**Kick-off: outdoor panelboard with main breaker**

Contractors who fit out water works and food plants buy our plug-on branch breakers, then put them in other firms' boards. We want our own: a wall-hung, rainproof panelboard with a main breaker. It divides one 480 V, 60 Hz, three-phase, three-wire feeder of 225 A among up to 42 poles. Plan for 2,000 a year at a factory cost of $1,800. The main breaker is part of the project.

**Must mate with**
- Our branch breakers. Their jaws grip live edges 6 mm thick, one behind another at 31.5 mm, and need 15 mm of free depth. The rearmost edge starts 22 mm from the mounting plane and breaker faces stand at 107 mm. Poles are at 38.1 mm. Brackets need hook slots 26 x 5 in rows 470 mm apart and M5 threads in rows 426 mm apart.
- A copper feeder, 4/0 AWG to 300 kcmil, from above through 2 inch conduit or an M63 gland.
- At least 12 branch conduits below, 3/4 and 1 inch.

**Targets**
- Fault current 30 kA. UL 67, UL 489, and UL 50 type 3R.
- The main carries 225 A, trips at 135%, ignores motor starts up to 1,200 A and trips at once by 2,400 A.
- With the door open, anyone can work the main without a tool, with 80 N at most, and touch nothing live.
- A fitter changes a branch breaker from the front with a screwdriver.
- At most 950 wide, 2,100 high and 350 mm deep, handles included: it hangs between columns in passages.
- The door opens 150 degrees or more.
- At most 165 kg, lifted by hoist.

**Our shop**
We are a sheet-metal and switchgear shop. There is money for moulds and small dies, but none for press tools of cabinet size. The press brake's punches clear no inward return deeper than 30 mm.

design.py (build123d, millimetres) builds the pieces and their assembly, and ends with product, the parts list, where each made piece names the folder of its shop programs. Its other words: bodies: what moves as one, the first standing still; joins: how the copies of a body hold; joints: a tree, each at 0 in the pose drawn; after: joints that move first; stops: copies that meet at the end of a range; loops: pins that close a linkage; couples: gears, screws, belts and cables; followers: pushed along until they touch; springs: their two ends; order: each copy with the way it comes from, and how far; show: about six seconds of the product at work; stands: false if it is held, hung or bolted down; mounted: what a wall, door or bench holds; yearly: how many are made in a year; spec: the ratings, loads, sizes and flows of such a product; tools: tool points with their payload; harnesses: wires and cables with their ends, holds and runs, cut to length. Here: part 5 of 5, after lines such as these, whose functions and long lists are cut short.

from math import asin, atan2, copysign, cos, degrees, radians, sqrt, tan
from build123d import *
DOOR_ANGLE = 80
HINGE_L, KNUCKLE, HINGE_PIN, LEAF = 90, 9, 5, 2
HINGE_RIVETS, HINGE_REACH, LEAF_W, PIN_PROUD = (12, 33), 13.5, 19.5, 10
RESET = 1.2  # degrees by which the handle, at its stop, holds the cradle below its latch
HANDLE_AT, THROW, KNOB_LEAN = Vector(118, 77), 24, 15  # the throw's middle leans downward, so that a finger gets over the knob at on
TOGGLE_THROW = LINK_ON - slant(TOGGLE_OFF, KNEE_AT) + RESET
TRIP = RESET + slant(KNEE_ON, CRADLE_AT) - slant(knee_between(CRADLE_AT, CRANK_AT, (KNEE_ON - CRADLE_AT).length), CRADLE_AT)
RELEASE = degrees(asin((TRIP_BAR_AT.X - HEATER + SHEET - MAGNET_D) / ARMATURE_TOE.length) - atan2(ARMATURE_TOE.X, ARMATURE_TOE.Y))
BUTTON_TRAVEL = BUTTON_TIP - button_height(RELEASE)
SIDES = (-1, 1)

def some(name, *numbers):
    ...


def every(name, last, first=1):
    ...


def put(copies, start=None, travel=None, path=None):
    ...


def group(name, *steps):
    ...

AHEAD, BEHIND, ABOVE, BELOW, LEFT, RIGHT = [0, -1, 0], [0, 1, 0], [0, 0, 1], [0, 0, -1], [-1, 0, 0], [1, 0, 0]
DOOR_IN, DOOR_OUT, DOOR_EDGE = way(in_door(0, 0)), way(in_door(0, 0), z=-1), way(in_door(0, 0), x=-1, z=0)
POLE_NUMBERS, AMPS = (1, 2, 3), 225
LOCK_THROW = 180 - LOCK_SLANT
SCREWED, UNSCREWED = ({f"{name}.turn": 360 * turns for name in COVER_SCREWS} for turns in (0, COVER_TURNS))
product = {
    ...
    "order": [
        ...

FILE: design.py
        put([*every("Pan nut", 4), "Earth nut-2"], AHEAD, 300),
        # Trims
        *[put(f"End trim-{k}", path=[[0, -25, 0], [0, 0, -30 * s], [0, -80, 0]]) for k, s in enumerate(SIDES, 1)],
        *[put(f"Side trim-{k}", path=[[0, -25, 0], [-30 * s, 0, 0], [0, -80, 0]]) for k, s in enumerate(SIDES, 1)],
        put(every("Trim screw", 12), AHEAD, 100),
        # Door
        group("door", put("Door-1"), put(["Gasket retainer-1", *every("Gasket clip", 5), *every("Roller bracket", 2), *every("Door stud", 2)], DOOR_IN, 30),
              put(every("Hinge door leaf", 6), DOOR_EDGE, 20), put(every("Door rivet", 12), DOOR_EDGE, 20), put("Sill roller-1", DOOR_IN, 40),
              put("Roller pin-1", path=[[25 * v for v in DOOR_EDGE], [40 * v for v in DOOR_IN]]), put(every("End gasket", 2), DOOR_IN, 40),
              put([*every("Side gasket", 2), "Directory card-1", "Card pouch-1"], DOOR_IN, 40),
              *[put(some("Latch housing", k) + some("Latch spindle", k), DOOR_OUT, 40) for k in (1, 2)],
              put(["Lock escutcheon-1", "Lock handle-1"], DOOR_OUT, 40), put(every("Latch nut", 2) + every("Lock screw", 2), DOOR_IN, 45),
              put([*every("Latch cam", 2), "Lock cam-1"], DOOR_IN, 40), put(every("Cam washer", 3), DOOR_IN, 40), put(every("Cam screw", 3), DOOR_IN, 40)),
        put("@door", path=[[0, 0, HINGE_L / 2 + PIN_PROUD + 5], [100, -100, 0]]),
    ],
    "show": [
        {"move": {"door": 180 - DOOR_ANGLE} | UNSCREWED, "seconds": 1},
        {"move": {"cover": 180}, "seconds": 0.9},
        {"move": {"handle": 2 * THROW}, "seconds": 0.4},
        {"move": {"toggle": TOGGLE_THROW, "cradle": RESET}, "seconds": 0.2},  # no hand moves the knee: its springs snap the contacts shut
        {"move": {"trip button": BUTTON_TRAVEL}, "seconds": 0.2},
        {"move": {"cradle": TRIP, "toggle": TOGGLE_THROW}, "seconds": 0.2},  # the cradle is freed and they fly open
        {"move": {"handle": 1.5 * THROW}, "seconds": 0.1},
        {"move": {"handle": 0, "cradle": 0, "contacts": 0}, "seconds": 0.3},  # the yoke's pin drives the cradle back under its latch
        {"move": {"trip button": 0}, "seconds": 0.1},
        {"move": {"cover": 0}, "seconds": 0.8},
        {"move": SCREWED, "seconds": 0.3},
        {"move": {"door": -DOOR_ANGLE}, "seconds": 1.4},
        {"move": {"upper latch": 90, "lower latch": 90, "lock": LOCK_THROW}, "seconds": 0.6},
    ],
    "stands": False,  # it is anchored to a wall before the door is opened
    "mounted": ["Back-1"],
    "spec": {
        "volts": 480, "amps": AMPS, "hz": 60, "ka": 30, "watts_lost": 75, "cooling": "AN", "ip": 24,  # type 3R; only a type test can prove the breaker at 30 kA
        "mates": [["Roof-1", "gland hole M63"], ["Pan stud-1", "stud M8"], ["Earth stud-2", "stud M6"]],
        "work": [{"drive": "trip button", "by": "finger", "out": "trip bar", "travel": RELEASE, "newtons": 130}],
        "loads": [{"on": copy, "newtons": 700, "way": ABOVE} for copy in every("Lifting nut", 2)],
        "swap": {"pull": ABOVE, "grip": "Breaker base-1", "release": "four screws", "live": False, "tools": True},  # trims, hood and cables come off first
        "grams": 136600,
    },
}
